**Four-wheeled camera robot for a research group**

**Who and why**
- A university robotics group needs a radio-driven robot that sends live pictures and carries its own experiments.
- One is built a year. Students rewire it often.

**What it must do**
- Carry 2 kg anywhere on a free flat area of at least 300 × 150 mm.
- Drive at 0.7 m/s or more on the level.
- Climb 10° ramps and cross 10 mm door sills, fully loaded.
- Keep 25 mm of ground clearance when loaded.
- Turn round within 3.5 m.
- Run for 20 minutes on a charge.
- Stop within 1 m when a bystander hits a stop control.
- Let the camera be aimed by hand from 20° down to 60° up, and stay there.

**Limits**
- Fits a transport case of 800 × 450 × 400 mm inside.
- At most 10 kg without payload.
- Dry weather, on floors, paving and short grass; some grit.
- Electronics open to the hand within five minutes.

**Equipment the group owns**
- 12 V camera, 34 mm across, 0.12 kg, M5 thread in its back.
- 12 V video transmitter, 51 × 32 × 53 mm, two M3 threads 30 mm apart underneath.
- Bluetooth serial adapter with a nine-pin D socket.
- Two infrared rangers (ears 37 mm apart) and one ultrasonic ranger, all to look ahead.
- 14.7 V charger, 5.5 × 2.1 mm plug, centre positive.

**Cost**
- Bought parts and material: 1,500 euros at most.

**Maker**
- A general prototype workshop. No moulds or dies can be paid for, and one technician assembles it with hand tools.

**Design reasoning**

**What the ground asks of the wheels**

At the limits the robot weighs 12 kg with its load. A 10° ramp takes 12 × 9.81 × sin 10° = 20 N, and grass perhaps another 12 N. On a 160 mm tyre that is 32 N × 0.08 m = 2.6 Nm at the driven axle. A 10 mm sill asks about the same: a wheel of 80 mm radius needs a push of 0.55 times its load. At 0.7 m/s the ramp takes about 23 W.

**Steered wheels, not skidding ones**

Skid steering would save the steering gear. But the tyres then scrub with half the wheelbase as their lever, while the drive pushes with half the track. The free area, camera and radios need a deck about 600 mm long, and so a long wheelbase: 530 mm, against a track of 294 mm. Such a robot cannot turn on tyres that grip. I drive the rear wheels through a differential and steer the front ones.

**Keeping both driven wheels down**

On a rigid frame, a sill under one wheel can lift a driven wheel, and the differential then drives nothing. A pivoting front axle cures that cheaply, but passes every jolt to the camera. I take double wishbones, 70 mm between pivots, with model-car oil shocks. A 2.45 N/mm spring gives 2.45 × 0.617² = 0.93 N/mm at the wheel, with 14.5 mm of travel up and 9.7 mm down. A collar on the shock's foot ends the upward travel.

**A drill gearbox lying lengthwise**

An industrial gearmotor with an encoder would suit research, but would take much of the budget. A cordless-drill motor with its 44.4:1 planetary gearbox gives 0.06 Nm × 44.4 × 3.5 × 0.64 = 6 Nm at the axle at 10 A, and 9 Nm at 15 A. The tyres spin at about 4 Nm. There is no wheel encoder, so no odometry.

The gearmotor is about 175 mm long, too long to lie across a 180 mm chassis beside the battery. Lying lengthwise, it could face the axle and drive it through one 3.5:1 bevel pair. That pair would carry the whole 9 Nm and have to be aligned between nylon walls. Instead, stock bevels sit on a 3 mm stainless sub-plate with the motor, where dowels hold their two bearing blocks. A toothed belt runs back to a lay shaft, whose 14-tooth pinion drives 49 teeth on the differential.

The bevels speed up 1:2 and the belt slows down 2:1. This halves the torque on the 15-tooth pulley, where the belt pulls 115 N at 15 A. With equal bevels the same pulley would see 230 N, and its seven teeth in mesh bear about 190 N.

**Holding the belt without bending the base**

The pulleys stand 288 mm apart, high above a 4 mm base plate. At 60 N a run they pull together with 120 N, which would bow the plate. An 8 mm hexagon strut between the belt's runs takes that push, and screwing it out of its lug tensions the belt.

**Shafts that follow the wheels**

Each half shaft has two pin-and-block joints 68 mm apart, nearly the wishbones' length, so it hardly has to slide in the differential as the wheel travels. At full bump it bends atan(14.55 / 66.47) = 12.4°. At 4.5 Nm a side, each ear takes 4.5 / 0.0171 = 263 N. The 4 mm lock pin then bends with 263 × 2.85 / 6.14 = 122 MPa and rocks in its ears at every turn, so blocks and pins are hardened 42CrMo4.

**Front wheels and servo**

The servo swings 25° each way. The knuckle arms point slightly inward, so the inner wheel turns 27° and the outer 23°. With the payload at the nose a front wheel bears about 28 N, and turning it on the spot takes about 0.8 × 28 N × 25 mm = 0.56 Nm. Two wheels ask 1.1 Nm of a servo rated at 1.5 Nm, with arms of about equal length. A sprung saver takes kicks from the road.

**Deck, camera and nose**

The deck is white PVC, 620 × 180 × 4 mm, on three supports along its centre line: two 12 mm posts and the bridge over the rear axle. Under its edges run two 15 × 15 × 2 mm aluminium angles, together some 36 times stiffer lengthwise than the sheet (1.05 × 10⁸ against 2.9 × 10⁶ N·mm², counting that an angle also yields sideways). They back it up between their end screws, but not at the nose. Camera and radios stand at the rear. The camera has a tilt joint and a ball, each clamped by a wing nut. A guard at the nose carries the three rangers and three lamps.

**Parts for a quantity of one**

Nothing can pay for a mould.
- **Nylon powder printing:** bulkheads, wishbones, uprights, knuckles and rims. It allows lugs and windows freely, but bearing seats and pin holes are bored or reamed afterwards.
- **Laser cutting:** base, sub-plate, bridge and shock towers, all designed as flat plates. Servo bracket, switch panel and stop panel are cut and bent twice.
- **Turning and milling:** shafts, bearing blocks, saddle, posts and heat sink. Each block has one through bore for both bearings.
- **Gears:** the pinion and the 49-tooth gear are hobbed, hardened at the teeth and ground in the bore.
- **Other:** the deck is milled from sheet. The guard is printed standing on its end, so its chambers need no support.

Bought are the gearmotor, bevels, belt, pulleys, differential, shocks, tyres, servo, bearings, battery and fasteners.

**Power, stopping and wires**

A 12 V, 2.3 Ah lead battery lies opposite the motor. It feeds the driver through a 15 A fuse and two latching mushroom buttons in series, each of them also a main switch. Pressed, either button puts its own 0.68 ohm resistor across the driver, and the motor brakes itself. They stand outside the deck's left and right edges, where a palm reaches them between the wheels. With the left one alone, a bystander on the right would have to reach across 180 mm of deck and its load. The driver limits the motor to 15 A.

The long power leads run along the base, in clips or under the sub-plate. Everything on the deck reaches the chassis through one loom and one twelve-way plug, with a loop that lets the deck rise before it is unplugged.

**Putting it together and opening it**

1. Build motor, bevels and strut on the sub-plate, and set it loosely on the base.
2. Fit the right rear bulkhead with differential and lay shaft.
3. Slide the drive back, lay on the belt, then close the left bulkhead and the bridge.
4. Screw out the strut, lock it, and tighten the mount nuts.
5. Add drive shafts, front bulkhead, suspension and steering.
6. Fit battery, switch panel, stop panel and driver, then the deck, equipped on the bench, and the wheels.

Three screws and one plug free the deck. A new belt is slower: the left rear bulkhead must come off.

**Check against the brief**

- **Payload area:** met. About 350 × 180 mm is free ahead of the camera. Tall loads stand in the picture, and none may overhang a stop button.
- **2 kg payload:** structure to be tested with the load at the deck's edge and nose. With the load at the nose, the front springs use about 12 of their 14.5 mm; right at a front corner, one of them reaches its stop. That wheel then has no travel left for a bump, so stiffer front springs have to be worked out before release, for the 13 mm of travel or less that a higher collar will leave (see Clearance).
- **Speed:** met on the level; 17,000 rpm gives 0.9 m/s, which leaves a fifth for slowing under load.
- **Ramp and sill:** torque met, 2.6 Nm against 6 Nm; grip to be tested.
- **Clearance:** met at rest, 39 mm empty and about 30 mm with the load at its worst place. Under the nose of the base 44 − 12 − 2 = 30 mm remain, after 12 mm of spring travel and 2 mm of forward tilt. Missed in a jolt: with the springs fully in, 24 mm are left of the 25 asked. The collar on each shock's foot must become 1 mm higher, which ends the upward travel at about 13 mm and leaves about 26 mm. The tyres' squash is to be measured; beyond 1 mm it asks for a higher collar still.
- **Turning:** met, about 2.9 m over the outer tyre.
- **20 minutes:** to be tested. I assume 3 A on average, 0.7 A more for the brake's coil and 1.4 Ah usable at that rate, so about 23 minutes.
- **Stop within 1 m:** missed on ramps, where the resistors do not hold the robot; to be tested on the level, where I estimate 0.5 m. Before parts are ordered, the drive needs a spring-applied brake, released only while the driver is fed. Where the brake can sit without barring the belt's way onto its pulley has to be worked out, and its coil will cost some running time.
- **Camera:** range met, 30° down to 88° up. Holding 0.07 Nm on rough ground is to be tested.
- **Owned equipment:** met; each item has its thread, plug or holes.
- **Case:** met, 696 × 350 × 326 mm, and about 405 mm wide at full lock.
- **Mass:** to be weighed. I estimate 7.6 kg, or 8.7 kg summed piece by piece; brake and cover may add 0.4 kg, and a bumper some more, which leaves less than a tenth to the limit.
- **Dry, gritty ground:** missed. The ball bearings are sealed, but bevels and belt run open. They can also catch a student's fingers, so both need a screwed-on cover before the robot is built. Its room under the deck has to be worked out: it must pass between the belt and a deck post 6 mm away, and leave the strut to a spanner. The model still lacks this cover and the spring-applied brake.
- **Access in five minutes:** to be tested, with three screws and one plug.
- **Cost:** not costed; the prices of all bought parts and material have yet to be summed against the 1,500 euros. The drill gearmotor, model-car parts and toolless processes serve it.

One more weak spot: the ultrasonic ranger is the foremost part, 6 mm ahead of the tyres, with no bumper. Until it has one, the robot must not be driven into a wall. A bumper that reaches further forward, outside the rangers' view, still has to be designed; the case leaves 104 mm of length for it.

design.py (build123d, millimetres) builds the pieces and their assembly, and ends with product, the parts list, where each made piece names the folder of its shop programs. Its other words: bodies: what moves as one, the first standing still; joins: how the copies of a body hold; joints: a tree, each at 0 in the pose drawn; stops: copies that meet at the end of a range; loops: pins that close a linkage; couples: gears, screws, belts and cables; rolls: how it runs on the floor; springs: their two ends; cables: drawn only; order: each copy with the way it comes from, and how far; show: about six seconds of the product at work; along: threaded on before the wire is fixed; carries: the load of its use; yearly: how many are made in a year; spec: the ratings, loads, sizes and flows of such a product; drives: what moves each axis; tools: tool points with their payload. Part 1 of 5:

FILE: design.py
"""A four-wheeled camera robot with rear-wheel drive, Ackermann steering and double wishbones."""

import math
from collections import namedtuple

from build123d import *


# ---------------------------------------------------------------- layout
AXLE_X, AXLE_Z, RIM_FACE_Y = 265, 80, 175
REAR, FRONT, RIGHT, LEFT = -AXLE_X, AXLE_X, -1, 1
SIDES = (RIGHT, LEFT)
CORNERS = [(x, side) for x in (REAR, FRONT) for side in SIDES]
PLAY = 0.2  # end play of every eye in its fork
RUNNING = 0.06  # comes off a pin that turns in a reamed hole
GROUND = 0.03  # comes off a hardened pin that turns in a ground hole
TIGHT = 0.08  # interference of a press fit in plastic
DRIVEN = 0.02  # a dowel's hole is reamed so much under size
SLIP = 0.02  # comes off a shaft that is pushed into bearings and hubs, and goes on a hole that a dowel locates
LEAD_IN = 0.4  # chamfer of the mouths and lugs that are put together
DOWEL_D, DOWEL_L = 3, 10

# ---------------------------------------------------------------- base plate and deck
BASE_Z, BASE_T, BASE_HALF = 44, 4, 90
BASE_TOP = BASE_Z + BASE_T
BASE_EDGE = [(-303, 38, 6), (-238, 38, 6), (-228, BASE_HALF, 5), (178, BASE_HALF, 20), (215, 78, 8), (238, 37, 10), (296, 37, 20), (339, 18, 4)]
GEAR_SLOT = (46, 13)  # lets the spur gear through the base
BASE_WINDOWS, WINDOW_R = [(-205, -48, -9, 24), (-170, -96, 46, 72), (-6, 38, 22, 66), (96, 152, -2, 48), (205, 227, -12, 32), (-46, 4, 104, 146)], 6  # from x to x and y to y; they save weight
COVER_HALF, COVER_T, COVER_WALL, COVER_GAP, COVER_NOSE, COVER_FLOOR = 23, 5, 3, 2, -222, 2  # skid pan and tail wall round the spur gear
COVER_SCREWS = [(x, side * 17) for x in (-296, -236) for side in SIDES]
NOSE_HOLE = (331, 10)
DECK_REAR, DECK_FRONT, DECK_HALF, DECK_T, DECK_TOP = -306, 314, 90, 4, 162
DECK_Z = DECK_TOP - DECK_T
DECK_SCREW_X = (-243, -27, 168)  # the first goes into the bridge, the others into posts
POST_D = 12
CABLE_HOLE, CABLE_HOLE_D = (-187, 3), 22
RAIL_REAR, RAIL_FRONT, RAIL_Y, RAIL_SIZE, RAIL_T = -296, 252, 85, 15, 2
RAIL_SCREW_X, EDGE_SCREW_Y = (-289, 245), 77

# ---------------------------------------------------------------- front guard
GUARD_HALF, GUARD_REAR, GUARD_IN, GUARD_OUT, GUARD_BOTTOM = 86, 285, 325, 332, 102  # its ends clear the tyres by 3 at full lock and bump
GUARD_TOP_T, GUARD_WALL, GUARD_SCREW_X, GUARD_BOSS = 5, 2, 306, 8
GUARD_RIBS, GUARD_RIB_W, GUARD_RIB_Z = (285, 297), 5, 147
GUARD_CHAMBERS = ((104, 114), (116, 130), (132, 148))
LAMP_Y, LAMP_Z = (-75, 0, 75), 142
IR_Y, IR_Z, IR_SCREWS = 53, 112, 37  # Sharp GP2D12 ears
SONAR_Z, SONAR_SCREW_Y, SONAR_SCREW_Z = 123, 7, 116
IR_BODY, IR_SOCKET_X, IR_SLOT, SONAR_PLUG_Z, SONAR_SLOT = (29.5, 13), 4, (131, 10, 6), 126, (13.5, 7.5)  # the guard's slots pass the sensors' plugs
SENSOR_PLUG, SENSOR_SOCKET = (4.5, 6.9), (6, 5.9, 0.9)  # JST PH: thickness and length, and the socket's floor

# ---------------------------------------------------------------- wheels
RIM_W, RIM_R, BEAD_R, SPOKES, SPOKE_ANGLE = 56, 54, 51, 5, 114
HUB_FACE, HUB_SEAT, HUB_BACK, SPOKE_END = 18, 25, 31, 21  # depths from the rim's face
WINDOW_FACE = [(18.5, 4.2, 2), (41, 25.5, 1.5)]  # inner and outer corner of the window between two spokes
WINDOW_BACK = [(19.5, 3, 1.5), (42, 23, 1.5)]
BARREL_R = 43
TYRE_R, CARCASS_R, TREAD_PITCHES = 80, 72, 24
HEX_AF, HEX_PIN_D, HEX_PIN_L = 17, 2.5, 16  # 17 mm model-car wheel hexagon
AXLE_D, AXLE_THREAD, AXLE_END_Y, COLLAR_D = 8, 6, 165, 10.4
HUB_FLOAT = 0.1  # the spacer between the inner rings holds the flanges so much further apart than the faced barrel is long

# ---------------------------------------------------------------- suspension
PIVOT_Y, ARM_L, LOWER_Z, UPPER_Z = 44, 70, -23, 25  # heights from the axle
OUTER_Y = PIVOT_Y + ARM_L
BUMP, DROOP = 12, -8
PIN_D, CLIP_GROOVE, CLIP_T, PIN_END = 4, 3.2, 0.6, 1.2  # DIN 6799 clip
LOWER_T, LOWER_IN_W, LOWER_OUT_W, LOWER_IN_GAP, LOWER_OUT_GAP = 10, 46, 40, 28, 24.4
UPPER_T, UPPER_W, UPPER_GAP, UPPER_OFFSET = 8, 24, 12.4, 10
UPRIGHT_W, LUG_R = 24, 5.5
BARREL_Y, BARREL_L, BARREL_D = 125, 16, 23
SHOCK_TOP_Y, SHOCK_TOP_Z, SHOCK_ARM_Y, EYE_W, EYE_D, EYE_BORE = 52, 60, 48, 6, 10, 6
SHOCK_X = {REAR: -(LOWER_OUT_W + EYE_W) / 2 - PLAY, FRONT: 8.8}
BUSH_STANDOFF = 7.6
TOWER_T, TOWER_SCREW_Y, TOWER_SCREW_Z = 4, 29, (38, 56)
TOWER_X = {x: SHOCK_X[x] - EYE_W / 2 - PLAY - BUSH_STANDOFF for x in (REAR, FRONT)}  # the tower's front face
SHOCK_BODY_L, SHOCK_GUIDE, SHOCK_STROKE = 56, 6, 22
COLLAR_DROP, SEAT_RISE, PISTON_T, ROD_D, ROD_TIP = 30, 17, 4, 4, 12
SPRING_D, SPRING_WIRE, SPRING_COILS = 23, 2, 7  # 2.45 N/mm, or 0.93 N/mm at the wheel
SPRING_FREE = {REAR: 58.5, FRONT: 54}  # level under 20 N and 13 N a wheel; the payload takes 4 and 6.5 of the 14.5 mm to the stop
WALL_IN, WALL_OUT, BULKHEAD_TOP, BRIDGE_T = 24, 34, 72, 6
BULKHEAD_SCREWS = {REAR: [(x, 29) for x in (-26, 14)], FRONT: [(x, 26) for x in (-10, 7)]}
BRIDGE_SCREW_X, BRIDGE_REAR, BRIDGE_WINDOW, BULKHEAD_NOSE = (-16, 18), -26, (-19, 14, -21, 21), 34
FOOT_DOWEL_X, TOP_DOWEL_X, BULKHEAD_DOWEL_IN, FLOATING_HOLE = (-16, 4), 1, 6, 4.8  # dowels set the span of the rear bulkheads; their screws only clamp
END_PLAY = 0.3  # of differential and lay shaft between their bearings
BEARING_Y = WALL_IN + END_PLAY / 2
FLOOR = BASE_TOP - AXLE_Z


def shock_length(lift):
    """From eye to eye, with the wishbone lifted by this angle."""
    a = math.radians(lift)
    return math.hypot(PIVOT_Y + SHOCK_ARM_Y * math.cos(a) - SHOCK_TOP_Y, SHOCK_TOP_Z - LOWER_Z - SHOCK_ARM_Y * math.sin(a))


SHOCK_L = shock_length(0)
SHOCK_IN, SHOCK_OUT = SHOCK_L - shock_length(BUMP), shock_length(DROOP) - SHOCK_L
PISTON_DROP = SHOCK_BODY_L - SHOCK_GUIDE - PISTON_T - SHOCK_OUT  # at full droop the shock is drawn right out
BUMP_STOP = SHOCK_L - SHOCK_BODY_L - SHOCK_IN  # at full bump the foot's collar, this high, meets the body
SPRING_FITTED = SHOCK_L - COLLAR_DROP - SEAT_RISE
PIN_SPANS = {"long": LOWER_IN_W + 2 * PLAY, "middle": LOWER_OUT_W, "short": UPPER_W}

# ---------------------------------------------------------------- steering
KINGPIN_Y, KNUCKLE_HALF, KINGPIN_D, THRUST_T, KINGPIN_LUG = 129, 17.8, 6, 0.8, 5.6
KINGPIN_PLAY, KINGPIN_HEAD_GAP = 0.3, 0.4  # from each sintered lug to its bush's flange, and to its screw's head; the robot's weight rests on the upper flange
KINGPIN_BUSH_L = THRUST_T + KINGPIN_PLAY + KINGPIN_LUG + KINGPIN_HEAD_GAP
CARRIER_POST_HALF, GUSSET_REACH, GUSSET_H = 9, 7.5, 13  # a gusset takes the wheel's load from the upper lug past the fork into the post
STEER_ARM, STEER_ARM_IN, STEER_ARM_T = 30, 3, 7  # Ackermann: 27 degrees inside, 23 outside
STEER_STOP, STOP_LUG = 30, 15  # the inner knuckle meets its carrier before the tyre can rub
SAVER_ARM, SAVER_BALL_Y, SERVO_SWING = 30, 7, 25
BALL_D, BALL_H, LINK_L, LINK_THREAD = 7, 8, 20, 10
BALL_X, BALL_Z = FRONT - STEER_ARM, AXLE_Z - (STEER_ARM_T + BALL_H) / 2
TRACK_ROD_L = KINGPIN_Y - STEER_ARM_IN - SAVER_BALL_Y - 2 * (LINK_L - LINK_THREAD)
SERVO_X, SERVO_Z = BALL_X - SAVER_ARM, 82  # the output's axis, and the face that it leaves
SERVO_ENDS, SERVO_W, SERVO_H, SERVO_LUG_Z, SERVO_LUG_T = (-16, 50), 30, 52, 11, 3
SERVO_HOLES = [(x, y) for x in (-8.5, 8.5) for y in (-20.5, 54.5)]
SHEET_T, BEND_R = 2, 2
BRACKET_X, BRACKET_FOOT_X, BRACKET_NOSE_X, BRACKET_Y = 176, 200, 226, (-24.5, 62)
BRACKET_SCREWS = [(191, -12), (191, 50)]

# ---------------------------------------------------------------- drive
DRIVE_Y, DRIVE_Z, CROSS_X, MOTOR_X = -49, 86, 34.5, -138  # MOTOR_X: where the can meets the gear case
SPACER_D, SPACER_H, CONE_D, CONE_H, SUB_T = 16, 5, 18, 5, 3
SUB_Z = BASE_TOP + SPACER_H
SUB_TOP = SUB_Z + SUB_T
SUB_EDGE = [(-165, -90, 6), (12, -90, 6), (12, -38, 14), (58, -38, 4), (58, 11, 4), (8, 11, 4), (8, -13, 8), (-42, -13, 8), (-50, -21, 8), (-133, -21, 8), (-167, -39, 8)]
SUB_WINDOW = (-133, -79, -61, -37)  # under the saddle
MOUNT_BOLTS = [(-148, -81), (-1, -81), (45, -29), (-27, -22)]
TENSION_SLOT = (-6, 6)  # slid right back, the drive frees 12 mm of belt; passing a pulley's flange takes 10.6
SUB_SPARE_HOLES = [(-51, -68), (-31, -68)]
MOTOR_D, MOTOR_L, CASE_D, CASE_STEP, CASE_NOSE_D, CASE_L, SPINDLE_L = 45, 59, 50, 51, 52, 82, 91
SUN, PLANET, RING, PLANET_MODULE = 9, 21, 51, 0.7  # two stages, 44.4:1
STAGE = 1 + RING / SUN
PLANET_R = (SUN + PLANET) * PLANET_MODULE / 2
STAGE_Z = ((4, 12), (18, 30))
SPINDLE_D, SPINDLE_PITCH, SPINDLE_THREAD_L = 9.525, 1.058, 8.5  # 3/8-24 UNF drill spindle
SADDLE_X, SADDLE_HALF, SADDLE_H, SADDLE_STEP_X, SADDLE_LOW = (-130, -76), 26, 24, -99, 18
SADDLE_SCREWS = [(x, DRIVE_Y + y) for x in (-122, -107) for y in (-20, 20)]
BAND_X, BAND_W, BAND_T, BAND_GROOVE = -97.5, 9, 0.7, 1.2
HUB_X, HUB_D, HUB_FLANGE, HUB_NECK_D, HUB_NOSE_D = MOTOR_X + SPINDLE_L, 48, 12, 20, 14.5
HUB_WEB, HUB_HEAD_ROOM, HUB_SET_SCREW = (12, 15), 3.5, 21  # the left-hand screw's head bears on the web, between spindle and shaft
BLOCK_X, BLOCK_HALF, BLOCK_H, BLOCK_CHAMFER, BLOCK_SCREW = (-19, 5), 20, 51, 4, 14
BLOCK_DOWEL, BLOCK_DOWEL_IN = 7, DOWEL_L - SUB_T  # two dowels, corner to corner, hold each block to the cones' apex
DOWEL_FLOAT = 0.5  # the dowel beside the gear stands in a round hole, the other in a slot that points at it and leaves so much either way
BLOCK_MARKS = [(2, -12), (2, 11)]
CROSS_BLOCK_Y, CROSS_BLOCK_H = (-14, 8), 60
SHAFT_D, SHAFT_END_D, FLAT, SHIM_T = 10, 8, 0.5, 0.5
SEAT_D, END_SEAT_D = SHAFT_D - SLIP, SHAFT_END_D - SLIP
Bearing = namedtuple("Bearing", "bore outside width inner flange flange_t", defaults=(0, 0))
BLOCK_BEARING, WHEEL_BEARING = Bearing(10, 26, 8, 15.1, 28, 2), Bearing(8, 16, 5, 10.6, 18, 1.1)
LAY_BEARING, DIFF_BEARING = Bearing(10, 19, 5, 12.9), Bearing(20, 32, 7, 23.8)
BLOCK_SEAT_D = BLOCK_BEARING.outside - 0.02  # N7 press fit for the outer rings
HUB_L = BLOCK_X[0] - BLOCK_BEARING.flange_t - HUB_X
MODULE, BACKLASH, BEVEL_WHEEL, BEVEL_PINION, BEVEL_FACE = 1.5, 0.15, 32, 16, 8
WHEEL_BACK = CROSS_X - BLOCK_X[1] - BLOCK_BEARING.flange_t - SHIM_T  # from the cones' apex
PINION_BACK = CROSS_BLOCK_Y[0] - BLOCK_BEARING.flange_t - SHIM_T - DRIVE_Y
WHEEL_HUB_D, PINION_HUB_D, WHEEL_SCREW_Z, PINION_SCREW_Z, WHEEL_SCREW_ANGLES = 28, 20, 5, 3.3, (90, 210)
BEVEL_SHAFT_X, CROSS_SHAFT_Y = (HUB_X + HUB_WEB[1] + HUB_HEAD_ROOM, 23), (-33, 30.5)

# final drive: AT5 belt, spur pair and differential
BELT_PITCH, BELT_W, BELT_BACK, BELT_TOOTH = 5, 10, 1.5, 1.2  # pulls 77 N at rated torque and 115 N at the current limit; seven whole teeth in mesh bear 190 N
Pulley = namedtuple("Pulley", "teeth bore hub_d hub_l screw")
SMALL_PULLEY, LARGE_PULLEY = Pulley(15, SHAFT_END_D, 18, 7, 4), Pulley(30, SHAFT_D, 30, 9, 5)
PULLEY_Y, PULLEY_W = CROSS_BLOCK_Y[1] + BLOCK_BEARING.flange_t + SHIM_T, 13
SPUR_PINION, SPUR_GEAR, SHIFT, LAY_ANGLE = 14, 49, 0.3, 73
LAY_DISTANCE = MODULE * (SPUR_PINION + SPUR_GEAR) / 2
LAY_DX, LAY_DZ = LAY_DISTANCE * math.cos(math.radians(LAY_ANGLE)), LAY_DISTANCE * math.sin(math.radians(LAY_ANGLE))
LAY_X, LAY_Z = REAR + LAY_DX, AXLE_Z + LAY_DZ
LAY_MESH = 180 + LAY_ANGLE + (LAY_ANGLE % (360 / SPUR_GEAR) - 180 / SPUR_GEAR) * SPUR_GEAR / SPUR_PINION  # a tooth stands in a gap
# The belt's strut lies on the line between the pulleys' centres, from a lug of the cross block to the left bulkhead, and so keeps the pull off the base.
# Screwed out of the lug it tensions each run to 60 N (73 Hz when plucked); screwed in, it slackens them.
STRUT_AF, STRUT_L, STRUT_THREAD, STRUT_PIN = 8, 240, (6, 22), (4, 4)
STRUT_FROM, STRUT_TO, STRUT_BOSS = 30, 28, (10, 11)  # its seats' distances from cross shaft and lay shaft
STRUT_LUG, STRUT_LUG_Z, STRUT_LUG_R = (15, 31.5, -4, 10), (14, 37), 6.5  # about the cross block's bore, between the belt's runs
LAY_TURN = 90 + math.remainder(LAY_MESH - 90, 360 / SPUR_PINION)  # the set screws look ahead
GEAR_Y, GEAR_W, GEAR_BORE, GEAR_SCREW_R, PINION_W = -13, 8, 24, 16.5, 10
GEAR_SCREWS = [(GEAR_SCREW_R * math.cos(a), GEAR_SCREW_R * math.sin(a)) for a in (k * math.pi / 2 for k in range(4))]
DIFF_Y, DIFF_D, DIFF_END_D, DIFF_END_Y, SIDE_GEAR, SPIDER_GEAR = 8, 42, 36, 21, 16, 10
OUTPUT_D, SQUARE, SQUARE_PLAY, SQUARE_L, PLUNGE = 12, 6, 0.06, 8, 1.3  # each output slides so far either way in the square of its side gear
SIDE_GEAR_BACK, SIDE_GEAR_END = 8.9, 14  # from the differential's centre
FORK_D, FORK_TIP, FORK_CHAMFER, FORK_SLOT, FORK_DEPTH, FORK_ROOT, EAR_W, EAR_FILLET = 22, 5.5, 1.5, 12.2, 8, 11, 10.5, 1  # lengths from the joint's centre
CROSS_SIZE, CROSS_PIN_D, LOCK_PIN_D, CROSS_PIN_L, HALF_SHAFT_D, WAIST_ANGLE = 12, 7, PIN_D, FORK_D, 9, 40
JOINT_Y = 112  # the outer joint's centre
HALF_SHAFT_L = JOINT_Y - PIVOT_Y
PIN_SPANS["lock"] = FORK_D
EAR_AT = (FORK_SLOT + FORK_D) / 4
JOURNAL_Y = BARREL_Y - WHEEL_BEARING.flange_t
HEX_Y = (BARREL_Y + BARREL_L + WHEEL_BEARING.flange_t + HUB_FLOAT, RIM_FACE_Y - HUB_SEAT)
HEX_PIN_Y = HEX_Y[0] + 2.6

# ---------------------------------------------------------------- electrics
BATTERY_AT, BATTERY = (-133, 59), (178, 35, 61)  # 12 V 2.3 Ah lead block
SHOE_WALL, SHOE_DEPTH, SHOE_SCREW, SHOE_PLAY = 3, 12, (83.5, 25), 0.8
FOAM, FOAM_X, FOAM_SQUEEZED = (40, 32, 6), 62, 4  # takes up the battery's tolerance and presses it into the shoes
BATTERY_Z = BASE_TOP + FOAM_SQUEEZED
# the switch panel stands on an ear of the base, midway between the left wheels, so that a palm of 85 mm on the stop button passes the deck
PANEL_X, PANEL_Y, PANEL_TOP, PANEL_FOOT_Y = (-64, 22), 156, 106, 115
PANEL_SCREWS, STOP_AT, STOP_D, STOP_HEAD = [(-56, 144), (14, 144)], (0, 134), 22, (40, 30)
# the stop panel carries the second button; it is drawn on the left like the switch panel, and stands turned half round on the right
STOP_PANEL_X, STOP_PANEL_SCREWS = (-36, 22), [(-28, 144), (14, 144)]
STOP_FEET = [(-x, -y) for x, y in STOP_PANEL_SCREWS]
FUSE_X, CHARGE_X, FUSE_Z, FUSE_D, SOCKET_Z, SOCKET_D, PANEL_PLAY = -31, -52, 90, 12, 70, 8, 0.3
DIODE, DIODE_LEAD = (5.3, 9.5), 1.3  # DO-201
RESISTOR_AT, RESISTOR_SCREW, RESISTOR_FOOT, RESISTOR_TAG = (-6, 68), (9.15, 9.9), 2, (24.5, 7)  # aluminium-housed 25 W size
BOARD_T, BOARD_HOLE_D = 1.6, 3.2
DRIVER_AT, DRIVER, DRIVER_POST_D, DRIVER_POST_H = (157, -51), (108, 52), 7, 38
DRIVER_NOSE = (64, 21)  # carries the plugs a finger's width ahead of the sink
DRIVER_HOLES = [(x, y) for x in (-49, 49) for y in (-21, 21)]
DRIVER_TOP = BASE_TOP + DRIVER_POST_H + BOARD_T
TERMINAL_AT, TERMINAL_PITCH, CAPACITOR_AT, CAPACITOR, MODE_SWITCH_AT = (-44, -4), 5.08, (-28, 1), (16, 29), (33, -19.5)
FET_Y, TAB_T, TAB_HOLE_Z, LEG_X, PAD_T, INSULATOR_T = (-16.5, -5.5, 5.5, 16.5), 1.3, 19, 3.15, 0.3, 1
SINK_X, SINK_Y, SINK_H, SINK_BASE, SINK_WALL, SINK_FOOT, FINS, FIN_T = (-11, 41), (-12, 22), 29, 15, 10, 8, 9, 1.4
FET_X = SINK_X[0] - PAD_T
SINK_SCREWS = [(SINK_X[0] + SINK_WALL / 2, 0), (SINK_X[1] - SINK_FOOT / 2, 5)]
TIE_X, TIE_W = -6.5, 2.5
CONTROLLER_AT, CONTROLLER, CONTROLLER_SPACER = (-252, 47), (68, 78), (6, 6)
CONTROLLER_HOLES = [(x, y) for x in (-27, 27) for y in (-34, 32)]
CONTROLLER_TOP = DECK_TOP + CONTROLLER_SPACER[1] + BOARD_T
SERIAL_AT, SERIAL_H, SERIAL_SCREWS = (-1, 27), 11, 25  # DE-9 plug
TAIL_LAMP_X, TAIL_LAMP_Y, TAIL_LAMP_LEG, LEAD_PITCH = -31.5, (-19, -5, 9, 23), 22, 2.54
# keyed plugs, whose rows run along y: pitch, the rows' x, the header's back and front, its length beyond the end pins, its height, and that of the plug in it
Series = namedtuple("Series", "name pitch rows back front margin header high")
XH = Series("JST XH 2.5 mm 3 A", 2.5, (0,), -2.35, 3.4, 2.45, 7, 9.8)
PH = Series("JST PH 2.0 mm 2 A", 2, (0,), -1.7, 2.8, 1.95, 6, 8)
VH = Series("JST VH 3.96 mm 10 A", 3.96, (0,), -3.7, 4.8, 1.95, 3.2, 16.5)
MICRO_FIT = Series("Micro-Fit 3.0 mm 5 A", 3, (-1.97, 1.03), -4.44, 4.33, 3.325, 9.9, 17.6)
# no plug goes into another header of its board
Plug = namedtuple("Plug", "piece series ways at")
DRIVER_PLUGS = {"servo": Plug("Servo plug", VH, 3, (57, 13)), "deck": Plug("Deck plug", MICRO_FIT, 12, (57, -6.5))}
CONTROLLER_PLUGS = {"supply": Plug("Two way plug", XH, 2, (19.5, -20)), "radio": Plug("Three way plug", XH, 3, (-17.5, 14.5)),
                    "signal": Plug("Five way plug", XH, 5, (28, 14)), "sensors": Plug("Twelve way plug", PH, 12, (28, -7.6))}
RADIO, RADIO_Z, ANTENNA_X, ANTENNA_TOP = (31, 14, 60), 188, 9, 326
SENDER_AT, SENDER, SENDER_SCREWS = (-114.5, -61), (51, 32, 53), [(-15, 3), (15, 3)]
WHIP_AT, WHIP_L, WHIP_LEAN = (-6.5, -9), 79, 18

CABLE_CLIP, CLIP_Y, CLIP_GAP, CLIP_WALL = (12, 35), 6.5, 3.2, 1  # under the deck
CABLE_CLIPS = [(x, RIGHT) for x in (-100, 10, 80)] + [(x, LEFT) for x in (-100, 10, 120, 225)]
BASE_CLIP, BASE_CLIPS = (10, 14), [(-20, 71, 0), (28, 80, 0), (132, 80, 0), (162, 36, 90), (191, -58, 90), (-182, -23, 0)]  # middle and heading of each
POWER_D, POST_TIE_Z, POST_LEADS_X = 3, (72, 112), -7.4  # the battery's pair of leads climbs the front post
SPLITTER_AT, SPLITTER, SPLITTER_CORES = (-156, 1), (20, 10, 9), (2, -6)

# ---------------------------------------------------------------- camera
TILT_X, CAMERA_Y, TILT_Z, TILT = -136, 20, 192, (-30, 88)
LINK_PLATE_L, LINK_PLATE_W, LINK_PLATE_T, LINK_LEAN, CLAMP_AT, TONGUE_T = 37, 13, 4, 26, 25, 8
STUD_BALL_D, STUD_NECK_D, STUD_L, STUD_FLANGE, STUD_THREAD, DIMPLE = 13, 4, 20, (18, 2), (5, 7), (10.2, 2.8)  # ball and seats
BALL_SWING = {"tilt": [-15, 15], "lean": [-8, 60], "turn": [-90, 90]}  # to the sides, down and up, and about the lens
FOOT_D, FOOT_T, STEM_D, TONGUE_H = 26, 3, 14, 16
CAMERA_D, CAMERA_L, LENS_D, LENS_END, LENS_SCREW_Z = 34, 47, 31, 80, (55, 75)
LINK_WAY = Vector(-math.sin(math.radians(LINK_LEAN)), 0, math.cos(math.radians(LINK_LEAN)))
TILT_AT = Vector(TILT_X, CAMERA_Y, TILT_Z)
STUD_AT = TILT_AT + LINK_WAY * LINK_PLATE_L
CAMERA_AT = STUD_AT + Vector(STUD_L, 0, 0)

# ---------------------------------------------------------------- features
UP, DOWN, AHEAD, BACK, TO_LEFT, TO_RIGHT = (0, 0, 1), (0, 0, -1), (1, 0, 0), (-1, 0, 0), (0, 1, 0), (0, -1, 0)
CUT, ON_BASE = Mode.SUBTRACT, (Align.CENTER, Align.CENTER, Align.MIN)
PITCH = {2: 0.4, 3: 0.5, 4: 0.7, 5: 0.8, 6: 1}
CLEARANCE = {3: 3.4, 4: 4.5, 5: 5.5, 6: 6.6}
COUNTERSINK = 2.24  # ISO 10642 head, in diameters
CROSS_HEAD = {3: 5.6, 5: 9.3}  # ISO 7046 head
POINT = 0.3  # a drill's point, in diameters
Drilled = namedtuple("Drilled", "at along d depth tap thread sink ream flat blind", defaults=(0, 0, 0, False, False, False))
Insert = namedtuple("Insert", "at along kind depth")
INSERT_SIZES = {"Long": (4, 8), "Short": (4, 6), "Small": (3, 6)}


def facing(at, axis=UP, x=None):
    """The plane at a point whose z runs along the axis."""
    return Plane(at, x_dir=x or (TO_LEFT if abs(Vector(axis).X) > 0.99 else AHEAD), z_dir=axis)


def place(at, axis=UP, x=None):
    return Location(facing(at, axis, x))


def polar(r, degrees):
    return r * math.cos(math.radians(degrees)), r * math.sin(math.radians(degrees))


def both_sides(half):
    """A whole outline from its corners on the +y side, listed along +x."""
    return [(x, -y, *r) for x, y, *r in half] + half[::-1]


def outline(corners, plane=Plane.XY):
    """A sketch through corners (x, y) or (x, y, radius)."""
    with BuildSketch(plane) as sketch:
        Polygon(*[c[:2] for c in corners], align=None)
        for x, y, *radius in corners:
            if radius:
                fillet(sketch.vertices().sort_by_distance((x, y, 0))[0], radius[0])
    return sketch.sketch


def oblong(x0, x1, y0, y1, *radius):
    return [(x0, y0, *radius), (x1, y0, *radius), (x1, y1, *radius), (x0, y1, *radius)]


def hexagon(across_flats):
    return [polar(across_flats / math.sqrt(3), 60 * k) for k in range(6)]


def slab(corners, start, end, plane=Plane.XY, mode=Mode.ADD):
    """Extrudes an outline between two heights over the plane."""
    extrude(outline(corners, plane.offset(start)), amount=end - start, dir=plane.z_dir, mode=mode)


def turn(profile, plane=Plane.XY, mode=Mode.ADD):
    """Revolves a profile (radius, z) about the plane's z axis."""
    revolve(outline(profile, Plane(plane.origin, plane.x_dir, -plane.y_dir)), Axis(plane.origin, plane.z_dir), mode=mode)


def rod(d, at, along, length, mode=Mode.ADD):
    with Locations(place(at, along)):
        Cylinder(d / 2, length, align=ON_BASE, mode=mode)


def ring(outside, bore, z0, z1):
    return oblong(bore / 2, outside / 2, z0, z1)


def solid_of(profile):
    """Closes a turned outside, listed along +z, on the axis."""
    return [(0, profile[0][1])] * (profile[0][0] > 0) + profile + [(0, profile[-1][1])] * (profile[-1][0] > 0)


def chamfered(d, z0, z1, first=0.0, last=0.0):
    """One diameter of a turned outside, with a chamfer at either end."""
    r = d / 2
    return [(r - first, z0)] * bool(first) + [(r, z0 + first), (r, z1 - last)] + [(r - last, z1)] * bool(last)


def clear(at, along, screw, depth, sunk=False):
    return Drilled(at, along, CLEARANCE[screw], depth, sink=COUNTERSINK * screw * sunk)


def tapped(at, along, screw, thread, through=False):
    return Drilled(at, along, screw - PITCH[screw], thread + (0 if through else 2.5 * PITCH[screw]), screw, thread)


def reamed(at, along, d, depth, lead=LEAD_IN):
    return Drilled(at, along, d, depth, sink=d + 2 * lead, ream=True)


def dowel_seat(at, along, engaged, tight):
    """Blind, and a little deeper than its dowel goes."""
    return reamed(at, along, DOWEL_D - tight, engaged + 1)._replace(blind=True)


def mouth(at, along, d, lead=LEAD_IN):
    """Cuts the lead-in of a bore."""
    turn(solid_of([(d / 2 + lead, 0), (d / 2, lead)]), facing(at, along), CUT)


def far_mouths(holes):
    for h in holes:
        mouth(Vector(h.at) + Vector(h.along) * h.depth, -Vector(h.along), h.d)


def drill(holes):
    """Cuts holes. Threads are plain, at their major diameter; a blind one ends in the drill's point."""
    for h in holes:
        r = h.d / 2
        wall = [(h.tap / 2, 0), (h.tap / 2, h.thread)] + [(r, h.thread), (r, h.depth)] * (h.depth > h.thread) if h.tap else [(r, 0), (r, h.depth)]
        if h.sink:
            wall[:1] = [(h.sink / 2, 0), (wall[0][0], h.sink / 2 - wall[0][0])]
        point = POINT * h.d if h.blind or h.tap and h.depth > h.thread else 0
        turn([(0, 0), *wall, (0, h.depth + point)], facing(h.at, h.along), CUT)


def pockets(inserts):
    """Cuts the holes for heat-set inserts, deep enough for the tips of their screws."""
    for i in inserts:
        rod(INSERT_SIZES[i.kind][0] + 1, i.at, i.along, i.depth, CUT)


def flank(teeth, thick, radii, module=MODULE):
    """Radius and half the tooth's angle along an involute of 20 degrees; thick is the tooth at the pitch circle."""
    pitch = module * teeth / 2
    base = pitch * math.cos(math.radians(20))
    involute = lambda r: math.tan(a := math.acos(min(base / r, 1))) - a
    return [(r, math.degrees(thick / 2 / pitch + involute(pitch) - involute(r))) for r in radii]


def tip_diameter(teeth, shift):
    return MODULE * (teeth + 2 + 2 * shift)


def spur_teeth(teeth, shift, plane):
    """The outline of a spur gear with a tooth on +x."""
    tip = tip_diameter(teeth, shift) / 2
    root = tip - 2.25 * MODULE
    thick = MODULE * (math.pi / 2 + 2 * shift * math.tan(math.radians(20))) - BACKLASH / 2
    foot, middle, top = flank(teeth, thick, (root + 0.4 * MODULE, (root + tip) / 2 + 0.2 * MODULE, tip))
    step, toe = 360 / teeth, foot[1] + math.degrees(0.3 * MODULE / root)
    with BuildSketch(plane) as sketch:
        with BuildLine():
            for a in (k * step for k in range(teeth)):
                rise, fall = ([polar(r, a + way * half) for r, half in (foot, middle, top)] for way in (-1, 1))
                Line(polar(root, a - toe), rise[0])
                ThreePointArc(*rise)
                ThreePointArc(rise[2], polar(tip, a), fall[2])
                ThreePointArc(*fall)
                Polyline(fall[0], polar(root, a + toe), polar(root, a + step - toe))
        make_face()
    return sketch.sketch


def bevel_gear(teeth, mate, back, hub_d, bore, module=MODULE, face=BEVEL_FACE, phase=0.0):
    """A straight bevel gear that looks along +z, with the apex of its cones at the origin and a gap at the phase angle."""
    cone, distance = math.atan2(teeth, mate), module * math.hypot(teeth, mate) / 2
    along, across = Vector(math.sin(cone), 0, -math.cos(cone)), Vector(math.cos(cone), 0, math.sin(cone))
    toe = 1 - face / distance
    point = lambda height, scale=1.0: ((p := (along * distance + across * height) * scale).X, p.Z)
    heel, dish = point(-2.2 * module), point(-1.5 * module, toe)
    virtual = teeth / math.cos(cone)
    pitch = module * virtual / 2
    gap = [polar(r, 180 / virtual - half) for r, half in flank(virtual, (math.pi * module - BACKLASH) / 2, (pitch - module * 0.9, pitch, pitch + module * 1.35), module)]
    sections = []
    for scale in (1.1, toe - 0.1):
        side = [((u - pitch) * scale, v * scale) for u, v in gap]
        floor, other = (-1.25 * module * scale, side[0][1] * 0.85), [(u, -v) for u, v in side]
        with BuildSketch(Plane(along * distance * scale, across, along)) as section:
            with BuildLine():
                ThreePointArc(*side)
                Line(side[2], other[2])
                ThreePointArc(*other[::-1])
                Polyline(other[0], (floor[0], -floor[1]), floor, side[0])
            make_face()
        sections.append(section.sketch)
    with BuildPart() as space:
        loft(sections, ruled=True)
    with BuildPart() as gear:
        hub = [(hub_d / 2, -back), (hub_d / 2, heel[1])] if hub_d / 2 < heel[0] else [(heel[0], -back)]
        turn([(bore / 2, -back), *hub, heel, point(module), point(module, toe), dish, (bore / 2, dish[1])])
        with PolarLocations(0, teeth, phase):
            add(space.part, mode=CUT)
    return gear.part


def wrapped(discs, start, end, plane=Plane.XY, mode=Mode.ADD):
    """Extrudes what a taut string encloses round discs (x, y, radius), listed anticlockwise."""
    normals = []
    for (x0, y0, r0), (x1, y1, r1) in zip(discs, discs[1:] + discs[:1]):
        normals.append(math.degrees(math.atan2(y1 - y0, x1 - x0) - math.acos((r0 - r1) / math.hypot(x1 - x0, y1 - y0))))
    on = lambda disc, angle: Vector(disc[:2]) + Vector(polar(disc[2], angle))
    with BuildSketch(plane.offset(start)) as sketch:
        with BuildLine():
            for k, disc in enumerate(discs):
                a, b = normals[k - 1], normals[k]
                ThreePointArc(on(disc, a), on(disc, a + (b - a) % 360 / 2), on(disc, b))
                Line(on(disc, b), on(discs[(k + 1) % len(discs)], b))
        make_face()
    extrude(sketch.sketch, amount=end - start, dir=plane.z_dir, mode=mode)


def lug(discs, start, end):
    """Such a shape along x, its edges chamfered so that it finds its fork."""
    with BuildPart() as shape:
        wrapped(discs, start, end, Plane.YZ)
        chamfer(shape.faces().filter_by(Axis.X).edges(), LEAD_IN)
    return shape.part


# ---------------------------------------------------------------- standard parts
def shank(d, length, top=0.0):
    return chamfered(d, -length, top, first=0.12 * d)


def make_cap_screw(d, length):
    """ISO 4762"""
    head, key = {3: (5.5, 2.5), 4: (7, 3)}[d]
    with BuildPart() as screw:
        turn(solid_of(shank(d, length) + chamfered(head, 0, d, last=0.1 * d)))
        slab(hexagon(key), 0.45 * d, d, mode=CUT)
    return screw.part


def make_sunk_screw(d, length):
    """ISO 10642"""
    head = COUNTERSINK * d
    with BuildPart() as screw:
        turn(solid_of(shank(d, length, (d - head) / 2) + [(head / 2, 0)]))
        slab(hexagon({3: 2, 4: 2.5, 5: 3, 6: 4}[d]), -0.44 * d, 0, mode=CUT)
    return screw.part


def make_cross_screw(d, length):
    """ISO 7046"""
    head = CROSS_HEAD[d]
    with BuildPart() as screw:
        turn(solid_of(shank(d, length, (d - head) / 2) + [(head / 2, 0)]))
        for plane in (Plane.XZ, Plane.YZ):
            slab([(-0.5 * d, 0), (-0.15 * d, -0.55 * d), (0.15 * d, -0.55 * d), (0.5 * d, 0)], -0.1 * d, 0.1 * d, plane, CUT)
    return screw.part


def make_button_screw(d, length):
    """ISO 7380"""
    r, high = 0.95 * d, 0.55 * d
    with BuildPart() as screw:
        turn(solid_of(shank(d, length) + [(r, 0), (r, 0.2 * high), (0.7 * r, 0.8 * high, d / 2), (0.4 * r, high)]))
        slab(hexagon({3: 2, 4: 2.5, 5: 3}[d]), 0.4 * high, high, mode=CUT)
    return screw.part


def make_pan_screw(length):
    """ISO 7045 M3"""
    with BuildPart() as screw:
        turn(solid_of(shank(3, length) + [(2.8, 0), (2.8, 2.4, 1.3), (1, 2.4)]))
        for x, y in ((1.4, 0.35), (0.35, 1.4)):
            slab(oblong(-x, x, -y, y), 1, 2.4, mode=CUT)
    return screw.part


def make_set_screw(d, length):
    """ISO 4026"""
    with BuildPart() as screw:
        turn(solid_of(shank(d, length)))
        slab(hexagon(d / 2), -0.4 * length, 0, mode=CUT)
    return screw.part


def make_nut(d, locking=False):
    """ISO 4032, ISO 10511 with its nylon ring, or from M8 a thin panel nut"""
    flats, high, total = {3: (5.5, 2.4, 4), 4: (7, 3.2, 5), 6: (10, 5.2, 7), 8: (13, 4, 0), 12: (15, 2.5, 0), 22: (25, 3, 0)}[d]
    edge = min(0.09 * flats, high / 3)
    with BuildPart() as nut:
        slab(hexagon(flats), 0, high)
        turn(solid_of(chamfered(1.18 * flats, 0, high, edge, edge)), mode=Mode.INTERSECT)
        if locking:
            turn(solid_of(chamfered(0.94 * flats, high, total, last=0.07 * flats)))
        rod(d, (0, 0, 0), UP, 2 * high, CUT)
    return nut.part


def make_wing_nut():
    """DIN 315 M3"""
    with BuildPart() as nut:
        turn(solid_of([(3, 0), (2.4, 3.9)]))
        for way in SIDES:
            slab([(way * 2, 1.4), (way * 5, 2.4), (way * 7.5, 6, 1), (way * 7.5, 7.8, 1), (way * 4.8, 7.8, 0.8), (way * 2, 3.9)], -0.6, 0.6, Plane.XZ)
        rod(3, (0, 0, 0), UP, 8, CUT)
    return nut.part


def make_washer(bore, outside, thick):
    with BuildPart() as washer:
        turn(ring(outside, bore, 0, thick))
    return washer.part


def make_clip():
    """DIN 6799, open toward +x"""
    with BuildPart() as clip:
        turn(ring(7, CLIP_GROOVE, 0, CLIP_T))
        slab(oblong(0, 4, -1.35, 1.35), 0, CLIP_T, mode=CUT)
    return clip.part


def make_insert(kind):
    """Brass, heat-set"""
    d, length = INSERT_SIZES[kind]
    return make_sleeve(chamfered(d + 1, -length, 0), d)


def make_dowel(d, length):
    """ISO 2338, or ISO 8734 if hardened"""
    with BuildPart() as dowel:
        turn(solid_of(chamfered(d, 0, length, d / 10, d / 10)))
    return dowel.part


def raceway(size, play=0.0):
    """The inner ring's groove, along +z."""
    r, middle, half = size.inner / 2 + play, size.width / 2, 0.2 * size.width - play / 2
    return [(r, middle - half), (r - 0.5, middle - half + 0.4), (r - 0.5, middle + half - 0.4), (r, middle + half)]


def make_inner_ring(size):
    with BuildPart() as race:
        r = size.bore / 2
        turn([(r + 0.2, 0), (size.inner / 2, 0), *raceway(size), (size.inner / 2, size.width), (r + 0.2, size.width), (r, size.width - 0.2), (r, 0.2)])
    return race.part


def make_outer_ring(size):
    """With its balls and seals; a flange lies at z = 0."""
    r, gap, lip = size.outside / 2, size.inner / 2 + 0.05, size.outside / 2 - 1.2
    rim = [(size.flange / 2, 0), (size.flange / 2, size.flange_t), (r, size.flange_t)] if size.flange else [(r, 0)]
    with BuildPart() as race:
        turn([(gap, 0.3), (lip, 0.3), (lip, 0), *rim, (r, size.width - 0.3), (r - 0.3, size.width), (lip, size.width), (lip, size.width - 0.3), (gap, size.width - 0.3), *raceway(size, 0.05)[::-1]])
    return race.part


# ---------------------------------------------------------------- chassis
REAR_FEET, FRONT_FEET = ([(axle + x, side * y) for side in SIDES for x, y in BULKHEAD_SCREWS[axle]] for axle in (REAR, FRONT))
FOOT_DOWELS = [(REAR + x, side * TOWER_SCREW_Y) for side in SIDES for x in FOOT_DOWEL_X]
POSTS = [(x, 0) for x in DECK_SCREW_X[1:]]
DRIVER_POSTS = [(DRIVER_AT[0] + x, DRIVER_AT[1] + y) for x, y in DRIVER_HOLES]
SHOE_FEET = [(BATTERY_AT[0] + end * SHOE_SCREW[0], BATTERY_AT[1] + side * SHOE_SCREW[1]) for end in SIDES for side in SIDES]
BASE_SUNK = [clear((*at, 0), UP, screw, BASE_T, sunk=True) for screw, places in ((4, FRONT_FEET + SHOE_FEET + BRACKET_SCREWS + PANEL_SCREWS + STOP_FEET), (5, POSTS), (3, DRIVER_POSTS)) for at in places]
BASE_DRILLED = BASE_SUNK + [reamed((*at, 0), UP, DOWEL_D + SLIP, BASE_T) for at in FOOT_DOWELS] + [tapped((*at, 0), UP, 3, BASE_T, through=True) for at in COVER_SCREWS]
BASE_CUT = [clear((*at, 0), UP, 6, BASE_T) for at in MOUNT_BOLTS] + [clear((NOSE_HOLE[0], side * NOSE_HOLE[1], 0), UP, 4, BASE_T) for side in SIDES] + [Drilled((*at, 0), UP, FLOATING_HOLE, BASE_T) for at in REAR_FEET]
BASE_EAR = [(PANEL_X[0], BASE_HALF, 3), (PANEL_X[0], PANEL_Y, 3), (PANEL_X[1], PANEL_Y, 3), (PANEL_X[1], BASE_HALF, 3)]
STOP_EAR = [(-STOP_PANEL_X[1], BASE_HALF, 3), (-STOP_PANEL_X[1], PANEL_Y, 3), (-STOP_PANEL_X[0], PANEL_Y, 3), (-STOP_PANEL_X[0], BASE_HALF, 3)]
BASE_OUTLINE = [(x, -y, r) for x, y, r in BASE_EDGE[:3] + STOP_EAR + BASE_EDGE[3:]] + (BASE_EDGE[:3] + BASE_EAR + BASE_EDGE[3:])[::-1]
GEAR_WINDOW = oblong(REAR - GEAR_SLOT[0] / 2, REAR + GEAR_SLOT[0] / 2, GEAR_Y + (GEAR_W - GEAR_SLOT[1]) / 2, GEAR_Y + (GEAR_W + GEAR_SLOT[1]) / 2, 3)
BASE_OPENINGS = [GEAR_WINDOW, *[oblong(*window, WINDOW_R) for window in BASE_WINDOWS]]


def make_base_plate():
    """Its outline and openings are broken 0.3 on both faces, which is not modelled."""
    with BuildPart() as plate:
        slab(BASE_OUTLINE, 0, BASE_T)
        for opening in BASE_OPENINGS:
            slab(opening, 0, BASE_T, mode=CUT)
        drill(BASE_DRILLED + BASE_CUT)
    return plate.part


def make_gear_cover():
    """Shuts the slot in the base and the tail between the bulkheads; its pad leans on the shock tower"""
    tower, low, top = REAR + TOWER_X[REAR] - TOWER_T - PLAY, BASE_Z - COVER_T, DECK_Z - 1
    inner, pad = tower - COVER_GAP, [AXLE_Z + z for z in TOWER_SCREW_Z]
    with BuildPart() as cover:
        slab([(inner - COVER_WALL, low, 3), (COVER_NOSE - 8, low), (COVER_NOSE, BASE_Z - 1.5), (COVER_NOSE, BASE_Z), (inner, BASE_Z), (inner, pad[0] - COVER_GAP), (tower, pad[0]), (tower, pad[1]),
              (inner, pad[1] + COVER_GAP), (inner, top), (inner - COVER_WALL, top, 1)], -COVER_HALF, COVER_HALF, Plane.XZ)
        slab(GEAR_WINDOW, low + COVER_FLOOR, BASE_Z, mode=CUT)
        drill([clear((*at, low), UP, 3, COVER_T, sunk=True) for at in COVER_SCREWS])
    return cover.part


RAIL_SCREWS = [(x, side * EDGE_SCREW_Y) for side in SIDES for x in RAIL_SCREW_X]
GUARD_SCREWS = [(GUARD_SCREW_X, k * EDGE_SCREW_Y) for k in (-1, 0, 1)]
CONTROLLER_SCREWS = [(CONTROLLER_AT[0] + x, CONTROLLER_AT[1] + y) for x, y in CONTROLLER_HOLES]
SENDER_FEET = [(SENDER_AT[0] + x, SENDER_AT[1] + y) for x, y in SENDER_SCREWS]
DECK_HOLES = [
    *[clear((x, 0, DECK_T), DOWN, 5, DECK_T)._replace(sink=CROSS_HEAD[5]) for x in DECK_SCREW_X],
    *[clear((*at, DECK_T), DOWN, 3, DECK_T)._replace(sink=CROSS_HEAD[3]) for at in RAIL_SCREWS + GUARD_SCREWS],
    *[clear((*at, DECK_T), DOWN, 3, DECK_T) for at in CONTROLLER_SCREWS + SENDER_FEET],
    clear((TILT_X, CAMERA_Y, DECK_T), DOWN, 5, DECK_T),
]

def make_deck():
    with BuildPart() as deck:
        slab(oblong(DECK_REAR, DECK_FRONT, -DECK_HALF, DECK_HALF, 1), 0, DECK_T)
        rod(CABLE_HOLE_D, (*CABLE_HOLE, 0), UP, DECK_T, CUT)
        drill(DECK_HOLES)
    return deck.part


def rail_holes(side):
    """The left rail also takes two screws of the controller."""
    return [clear((x, y, 0), DOWN, 3, RAIL_T) for x, y in RAIL_SCREWS + CONTROLLER_SCREWS if side * y > RAIL_Y - RAIL_SIZE]


def make_rail(side):
    edge, inner = side * RAIL_Y, side * (RAIL_Y - RAIL_T)
    with BuildPart() as rail:
        slab([(edge, 0), (edge, -RAIL_SIZE), (inner, -RAIL_SIZE), (inner, -RAIL_T), (side * (RAIL_Y - RAIL_SIZE), -RAIL_T), (side * (RAIL_Y - RAIL_SIZE), 0)], RAIL_REAR, RAIL_FRONT, Plane.YZ)
        drill(rail_holes(side))
    return rail.part


POST_L = DECK_Z - BASE_TOP
POST_HOLES = [tapped((0, 0, 0), UP, 5, 12), tapped((0, 0, POST_L), DOWN, 5, 12)]
POST_PROFILE = chamfered(POST_D, 0, POST_L, 0.5, 0.5)


def make_deck_post():
    with BuildPart() as post:
        turn(solid_of(POST_PROFILE))
        drill(POST_HOLES)
    return post.part


IR_SCREW_Y = [side * IR_Y + way * IR_SCREWS / 2 for side in SIDES for way in SIDES]
SENSOR_SCREWS = [(y, IR_Z) for y in IR_SCREW_Y] + [(side * SONAR_SCREW_Y, SONAR_SCREW_Z) for side in SIDES]
SENSOR_SLOTS = [(side * IR_Y, *IR_SLOT) for side in SIDES] + [(0, SONAR_PLUG_Z, *SONAR_SLOT)]
GUARD_T = GUARD_OUT - GUARD_IN
GUARD_HOLES = [
    *[clear((*at, DECK_Z), DOWN, 3, GUARD_TOP_T) for at in GUARD_SCREWS],
    *[clear((GUARD_OUT, *at), BACK, 3, GUARD_T) for at in SENSOR_SCREWS],
    *[Drilled((GUARD_OUT, y, LAMP_Z), BACK, 5.1, GUARD_T) for y in LAMP_Y],
    *[Drilled((GUARD_IN, y, LAMP_Z), AHEAD, 6.2, GUARD_WALL + 1, flat=True) for y in LAMP_Y],
]


def make_guard():
    under = DECK_Z - GUARD_TOP_T
    with BuildPart() as guard:
        slab([(GUARD_REAR, DECK_Z), (GUARD_IN, DECK_Z, 2), (GUARD_OUT, DECK_Z - GUARD_T, 2), (GUARD_OUT, GUARD_BOTTOM), (GUARD_IN, GUARD_BOTTOM), (GUARD_IN, under - 6),
              (GUARD_IN - 7, under - 5.5), (GUARD_IN - 7, under - 3), (GUARD_IN - 2, under - 3), (GUARD_IN - 3, under), (GUARD_REAR, under)], -GUARD_HALF, GUARD_HALF, Plane.XZ)
        for x in GUARD_RIBS:
            slab(oblong(x, x + GUARD_RIB_W, GUARD_RIB_Z, under), -GUARD_HALF, GUARD_HALF, Plane.XZ)
        slab(oblong(GUARD_IN - 5, GUARD_IN - 3.5, DECK_Z - 0.4, DECK_Z), -GUARD_HALF, GUARD_HALF, Plane.XZ, CUT)  # the profile's lengthwise groove
        for low, high in GUARD_CHAMBERS:
            slab(oblong(GUARD_IN + GUARD_WALL, GUARD_OUT - GUARD_WALL, low, high), -GUARD_HALF, GUARD_HALF, Plane.XZ, CUT)
        for x0, x1 in ((GUARD_REAR + 2, GUARD_SCREW_X - 4), (GUARD_SCREW_X + 4, GUARD_IN - 2)):
            slab(oblong(x0, x1, under + 1.8, DECK_Z - 1.8), -GUARD_HALF, GUARD_HALF, Plane.XZ, CUT)
        with Locations(*[(GUARD_IN + GUARD_T / 2, *at) for at in SENSOR_SCREWS]):
            Box(GUARD_T, GUARD_BOSS, GUARD_BOSS)  # solid where the screws clamp
        for y, z, wide, high in SENSOR_SLOTS:
            slab(oblong(y - wide / 2, y + wide / 2, z - high / 2, z + high / 2, 1), GUARD_IN, GUARD_OUT, Plane.YZ, CUT)
        drill(GUARD_HOLES)
    return guard.part


# ---------------------------------------------------------------- bulkheads, about the middle of their axle
LOWER_LUG, UPPER_LUG = LOWER_IN_GAP / 2 - PLAY, UPPER_GAP / 2 - PLAY
BULKHEAD_SEATS = [((0, 0), DIFF_BEARING), ((LAY_DX, LAY_DZ), LAY_BEARING)]
SEAT_SHOULDER = 1.2
BELT_SPAN, BELT_Y = Vector(LAY_X - CROSS_X, 0, LAY_Z - DRIVE_Z), PULLEY_Y + PULLEY_W / 2
STRUT_FRONT = Vector(CROSS_X, BELT_Y, DRIVE_Z) + BELT_SPAN.normalized() * STRUT_FROM
STRUT_REAR = Vector(LAY_X, (WALL_IN + WALL_OUT) / 2, LAY_Z) - BELT_SPAN.normalized() * STRUT_TO
STRUT_WAY = (STRUT_FRONT - STRUT_REAR).normalized()
STRUT_SEAT = facing(STRUT_REAR - Vector(REAR, 0, AXLE_Z), -STRUT_WAY, STRUT_WAY.cross(Vector(UP)))  # its x looks inboard


def pivot_lugs(side, upper_x):
    for z, x, half in ((LOWER_Z, 0, LOWER_LUG), (UPPER_Z, upper_x, UPPER_LUG)):
        add(lug([(side * WALL_OUT, z, 5), (side * PIVOT_Y, z, 5)], x - half, x + half))


def pivot_holes(side, upper_x):
    return [reamed((x + half, side * PIVOT_Y, z), BACK, PIN_D, 2 * half) for z, x, half in ((LOWER_Z, 0, LOWER_LUG), (UPPER_Z, upper_x, UPPER_LUG))]


def rear_bulkhead_inserts(side):
    return [
        *[Insert((x, side * y, FLOOR), UP, "Long", 11) for x, y in BULKHEAD_SCREWS[REAR]],
        *[Insert((x, side * TOWER_SCREW_Y, BULKHEAD_TOP), DOWN, "Long", 9.5) for x in BRIDGE_SCREW_X],
        *[Insert((TOWER_X[REAR], side * TOWER_SCREW_Y, z), AHEAD, "Long", 9.5) for z in TOWER_SCREW_Z],
    ]


def rear_bulkhead_dowels(side):
    feet = [dowel_seat((x, side * TOWER_SCREW_Y, FLOOR), UP, BULKHEAD_DOWEL_IN, TIGHT) for x in FOOT_DOWEL_X]
    return [*feet, dowel_seat((TOP_DOWEL_X, side * TOWER_SCREW_Y, BULKHEAD_TOP), DOWN, BULKHEAD_DOWEL_IN, TIGHT)]


def rear_wall():
    """What both rear bulkheads share, on the left."""
    with BuildPart() as wall:
        slab([(TOWER_X[REAR], FLOOR), (22, FLOOR), (22, 25, 10), (BULKHEAD_NOSE, 35, 10), (BULKHEAD_NOSE, BULKHEAD_TOP, 3), (TOWER_X[REAR], BULKHEAD_TOP, 3)], -WALL_OUT, -WALL_IN, Plane.XZ)
        pivot_lugs(LEFT, UPPER_OFFSET)
        for (x, z), size in BULKHEAD_SEATS:
            r, deep, through = (size.outside - TIGHT) / 2, size.width + END_PLAY / 2, WALL_OUT - WALL_IN
            turn(solid_of([(r + LEAD_IN, 0), (r, LEAD_IN), (r, deep), (r - SEAT_SHOULDER, deep), (r - SEAT_SHOULDER, through)]), facing((x, WALL_IN, z), TO_LEFT), CUT)
        drill(pivot_holes(LEFT, UPPER_OFFSET) + rear_bulkhead_dowels(LEFT))
        far_mouths(pivot_holes(LEFT, UPPER_OFFSET))
        pockets(rear_bulkhead_inserts(LEFT))
    return wall.part


def make_left_bulkhead():
    """The boss on its nose is the seat of the belt's strut; its slot takes the strut's pin as the bulkhead slides on."""
    left = rear_wall()
    with BuildPart() as wall:
        add(left)
        rod(STRUT_BOSS[0], STRUT_SEAT.origin, STRUT_SEAT.z_dir, STRUT_BOSS[1])
        wrapped([(0, 0, STRUT_PIN[0] / 2 + PLAY), (STRUT_BOSS[0], 0, STRUT_PIN[0] / 2 + PLAY + LEAD_IN)], 0, STRUT_PIN[1] + 1, STRUT_SEAT, CUT)
    return wall.part


def make_right_bulkhead():
    left = rear_wall()
    with BuildPart() as wall:
        mirror(left, Plane.XZ)
    return wall.part


PORTAL_X = (TOWER_X[FRONT] - TOWER_T - 14, TOWER_X[FRONT] - TOWER_T)
FRONT_BULKHEAD_HOLES = [hole for side in SIDES for hole in pivot_holes(side, -UPPER_OFFSET)]
FRONT_BULKHEAD_INSERTS = [
    *[Insert((x, side * y, FLOOR), UP, "Long", 11) for side in SIDES for x, y in BULKHEAD_SCREWS[FRONT]],
    *[Insert((PORTAL_X[1], side * TOWER_SCREW_Y, z), BACK, "Long", 9.5) for side in SIDES for z in TOWER_SCREW_Z],
]


def make_front_bulkhead():
    with BuildPart() as wall:
        slab([(PORTAL_X[0], FLOOR), (LOWER_LUG, FLOOR), (LOWER_LUG, -15, 2), (PORTAL_X[1], 16, 10), (PORTAL_X[1], 62, 2), (PORTAL_X[0], 62, 2)], -WALL_OUT, WALL_OUT, Plane.XZ)
        slab(oblong(-20, 20, -22, 46, 8), PORTAL_X[0], LOWER_LUG, Plane.YZ, CUT)
        for side in SIDES:
            pivot_lugs(side, -UPPER_OFFSET)
        drill(FRONT_BULKHEAD_HOLES)
        far_mouths(FRONT_BULKHEAD_HOLES)
        pockets(FRONT_BULKHEAD_INSERTS)
    return wall.part


BRIDGE_SCREWS = [(x, side * TOWER_SCREW_Y) for side in SIDES for x in BRIDGE_SCREW_X]
BRIDGE_EDGE = oblong(BRIDGE_REAR, BULKHEAD_NOSE + 2, -WALL_OUT - 3, WALL_OUT + 3, 4)
BRIDGE_RECESS = (8.5, 2.4)
BRIDGE_RECESSES = [Drilled((*at, BRIDGE_T), DOWN, *BRIDGE_RECESS, flat=True) for at in BRIDGE_SCREWS]
BRIDGE_HOLES = [
    *[Drilled((*at, BRIDGE_T), DOWN, FLOATING_HOLE, BRIDGE_T) for at in BRIDGE_SCREWS],
    *[reamed((TOP_DOWEL_X, side * TOWER_SCREW_Y, 0), UP, DOWEL_D + SLIP, BRIDGE_T) for side in SIDES],
    tapped((DECK_SCREW_X[0] - REAR, 0, BRIDGE_T), DOWN, 5, BRIDGE_T, through=True),
]
BRIDGE_OPENING = oblong(*BRIDGE_WINDOW, 3)  # a nut of the controller hangs in it


def make_bridge():
    with BuildPart() as bridge:
        slab(BRIDGE_EDGE, 0, BRIDGE_T)
        slab(BRIDGE_OPENING, 0, BRIDGE_T, mode=CUT)
        drill(BRIDGE_HOLES + BRIDGE_RECESSES)
    return bridge.part


TOWER_HALF = [(36, 31.5, 3), (SHOCK_TOP_Y + 7, SHOCK_TOP_Z - 4, 6), (SHOCK_TOP_Y + 7, SHOCK_TOP_Z + 7, 6), (24, SHOCK_TOP_Z + 7, 20), (12, SHOCK_TOP_Z - 2, 20)]
TOWER_EDGE = TOWER_HALF + [(-x, y, r) for x, y, r in TOWER_HALF[::-1]]
TOWER_SCREWS = [(side * TOWER_SCREW_Y, z) for side in SIDES for z in TOWER_SCREW_Z]
TOWER_HOLES = [clear((*at, 0), UP, 4, TOWER_T) for at in TOWER_SCREWS + [(side * SHOCK_TOP_Y, SHOCK_TOP_Z) for side in SIDES]]


def make_shock_tower():
    with BuildPart() as tower:
        slab(TOWER_EDGE, 0, TOWER_T)
        drill(TOWER_HOLES)
    return tower.part


# ---------------------------------------------------------------- wishbones and uprights: y runs outward
LOWER_ARM_HOLES = [reamed((w / 2, y, 0), BACK, PIN_D, w) for y, w in ((0, LOWER_IN_W), (SHOCK_ARM_Y, LOWER_OUT_W), (ARM_L, LOWER_OUT_W))]
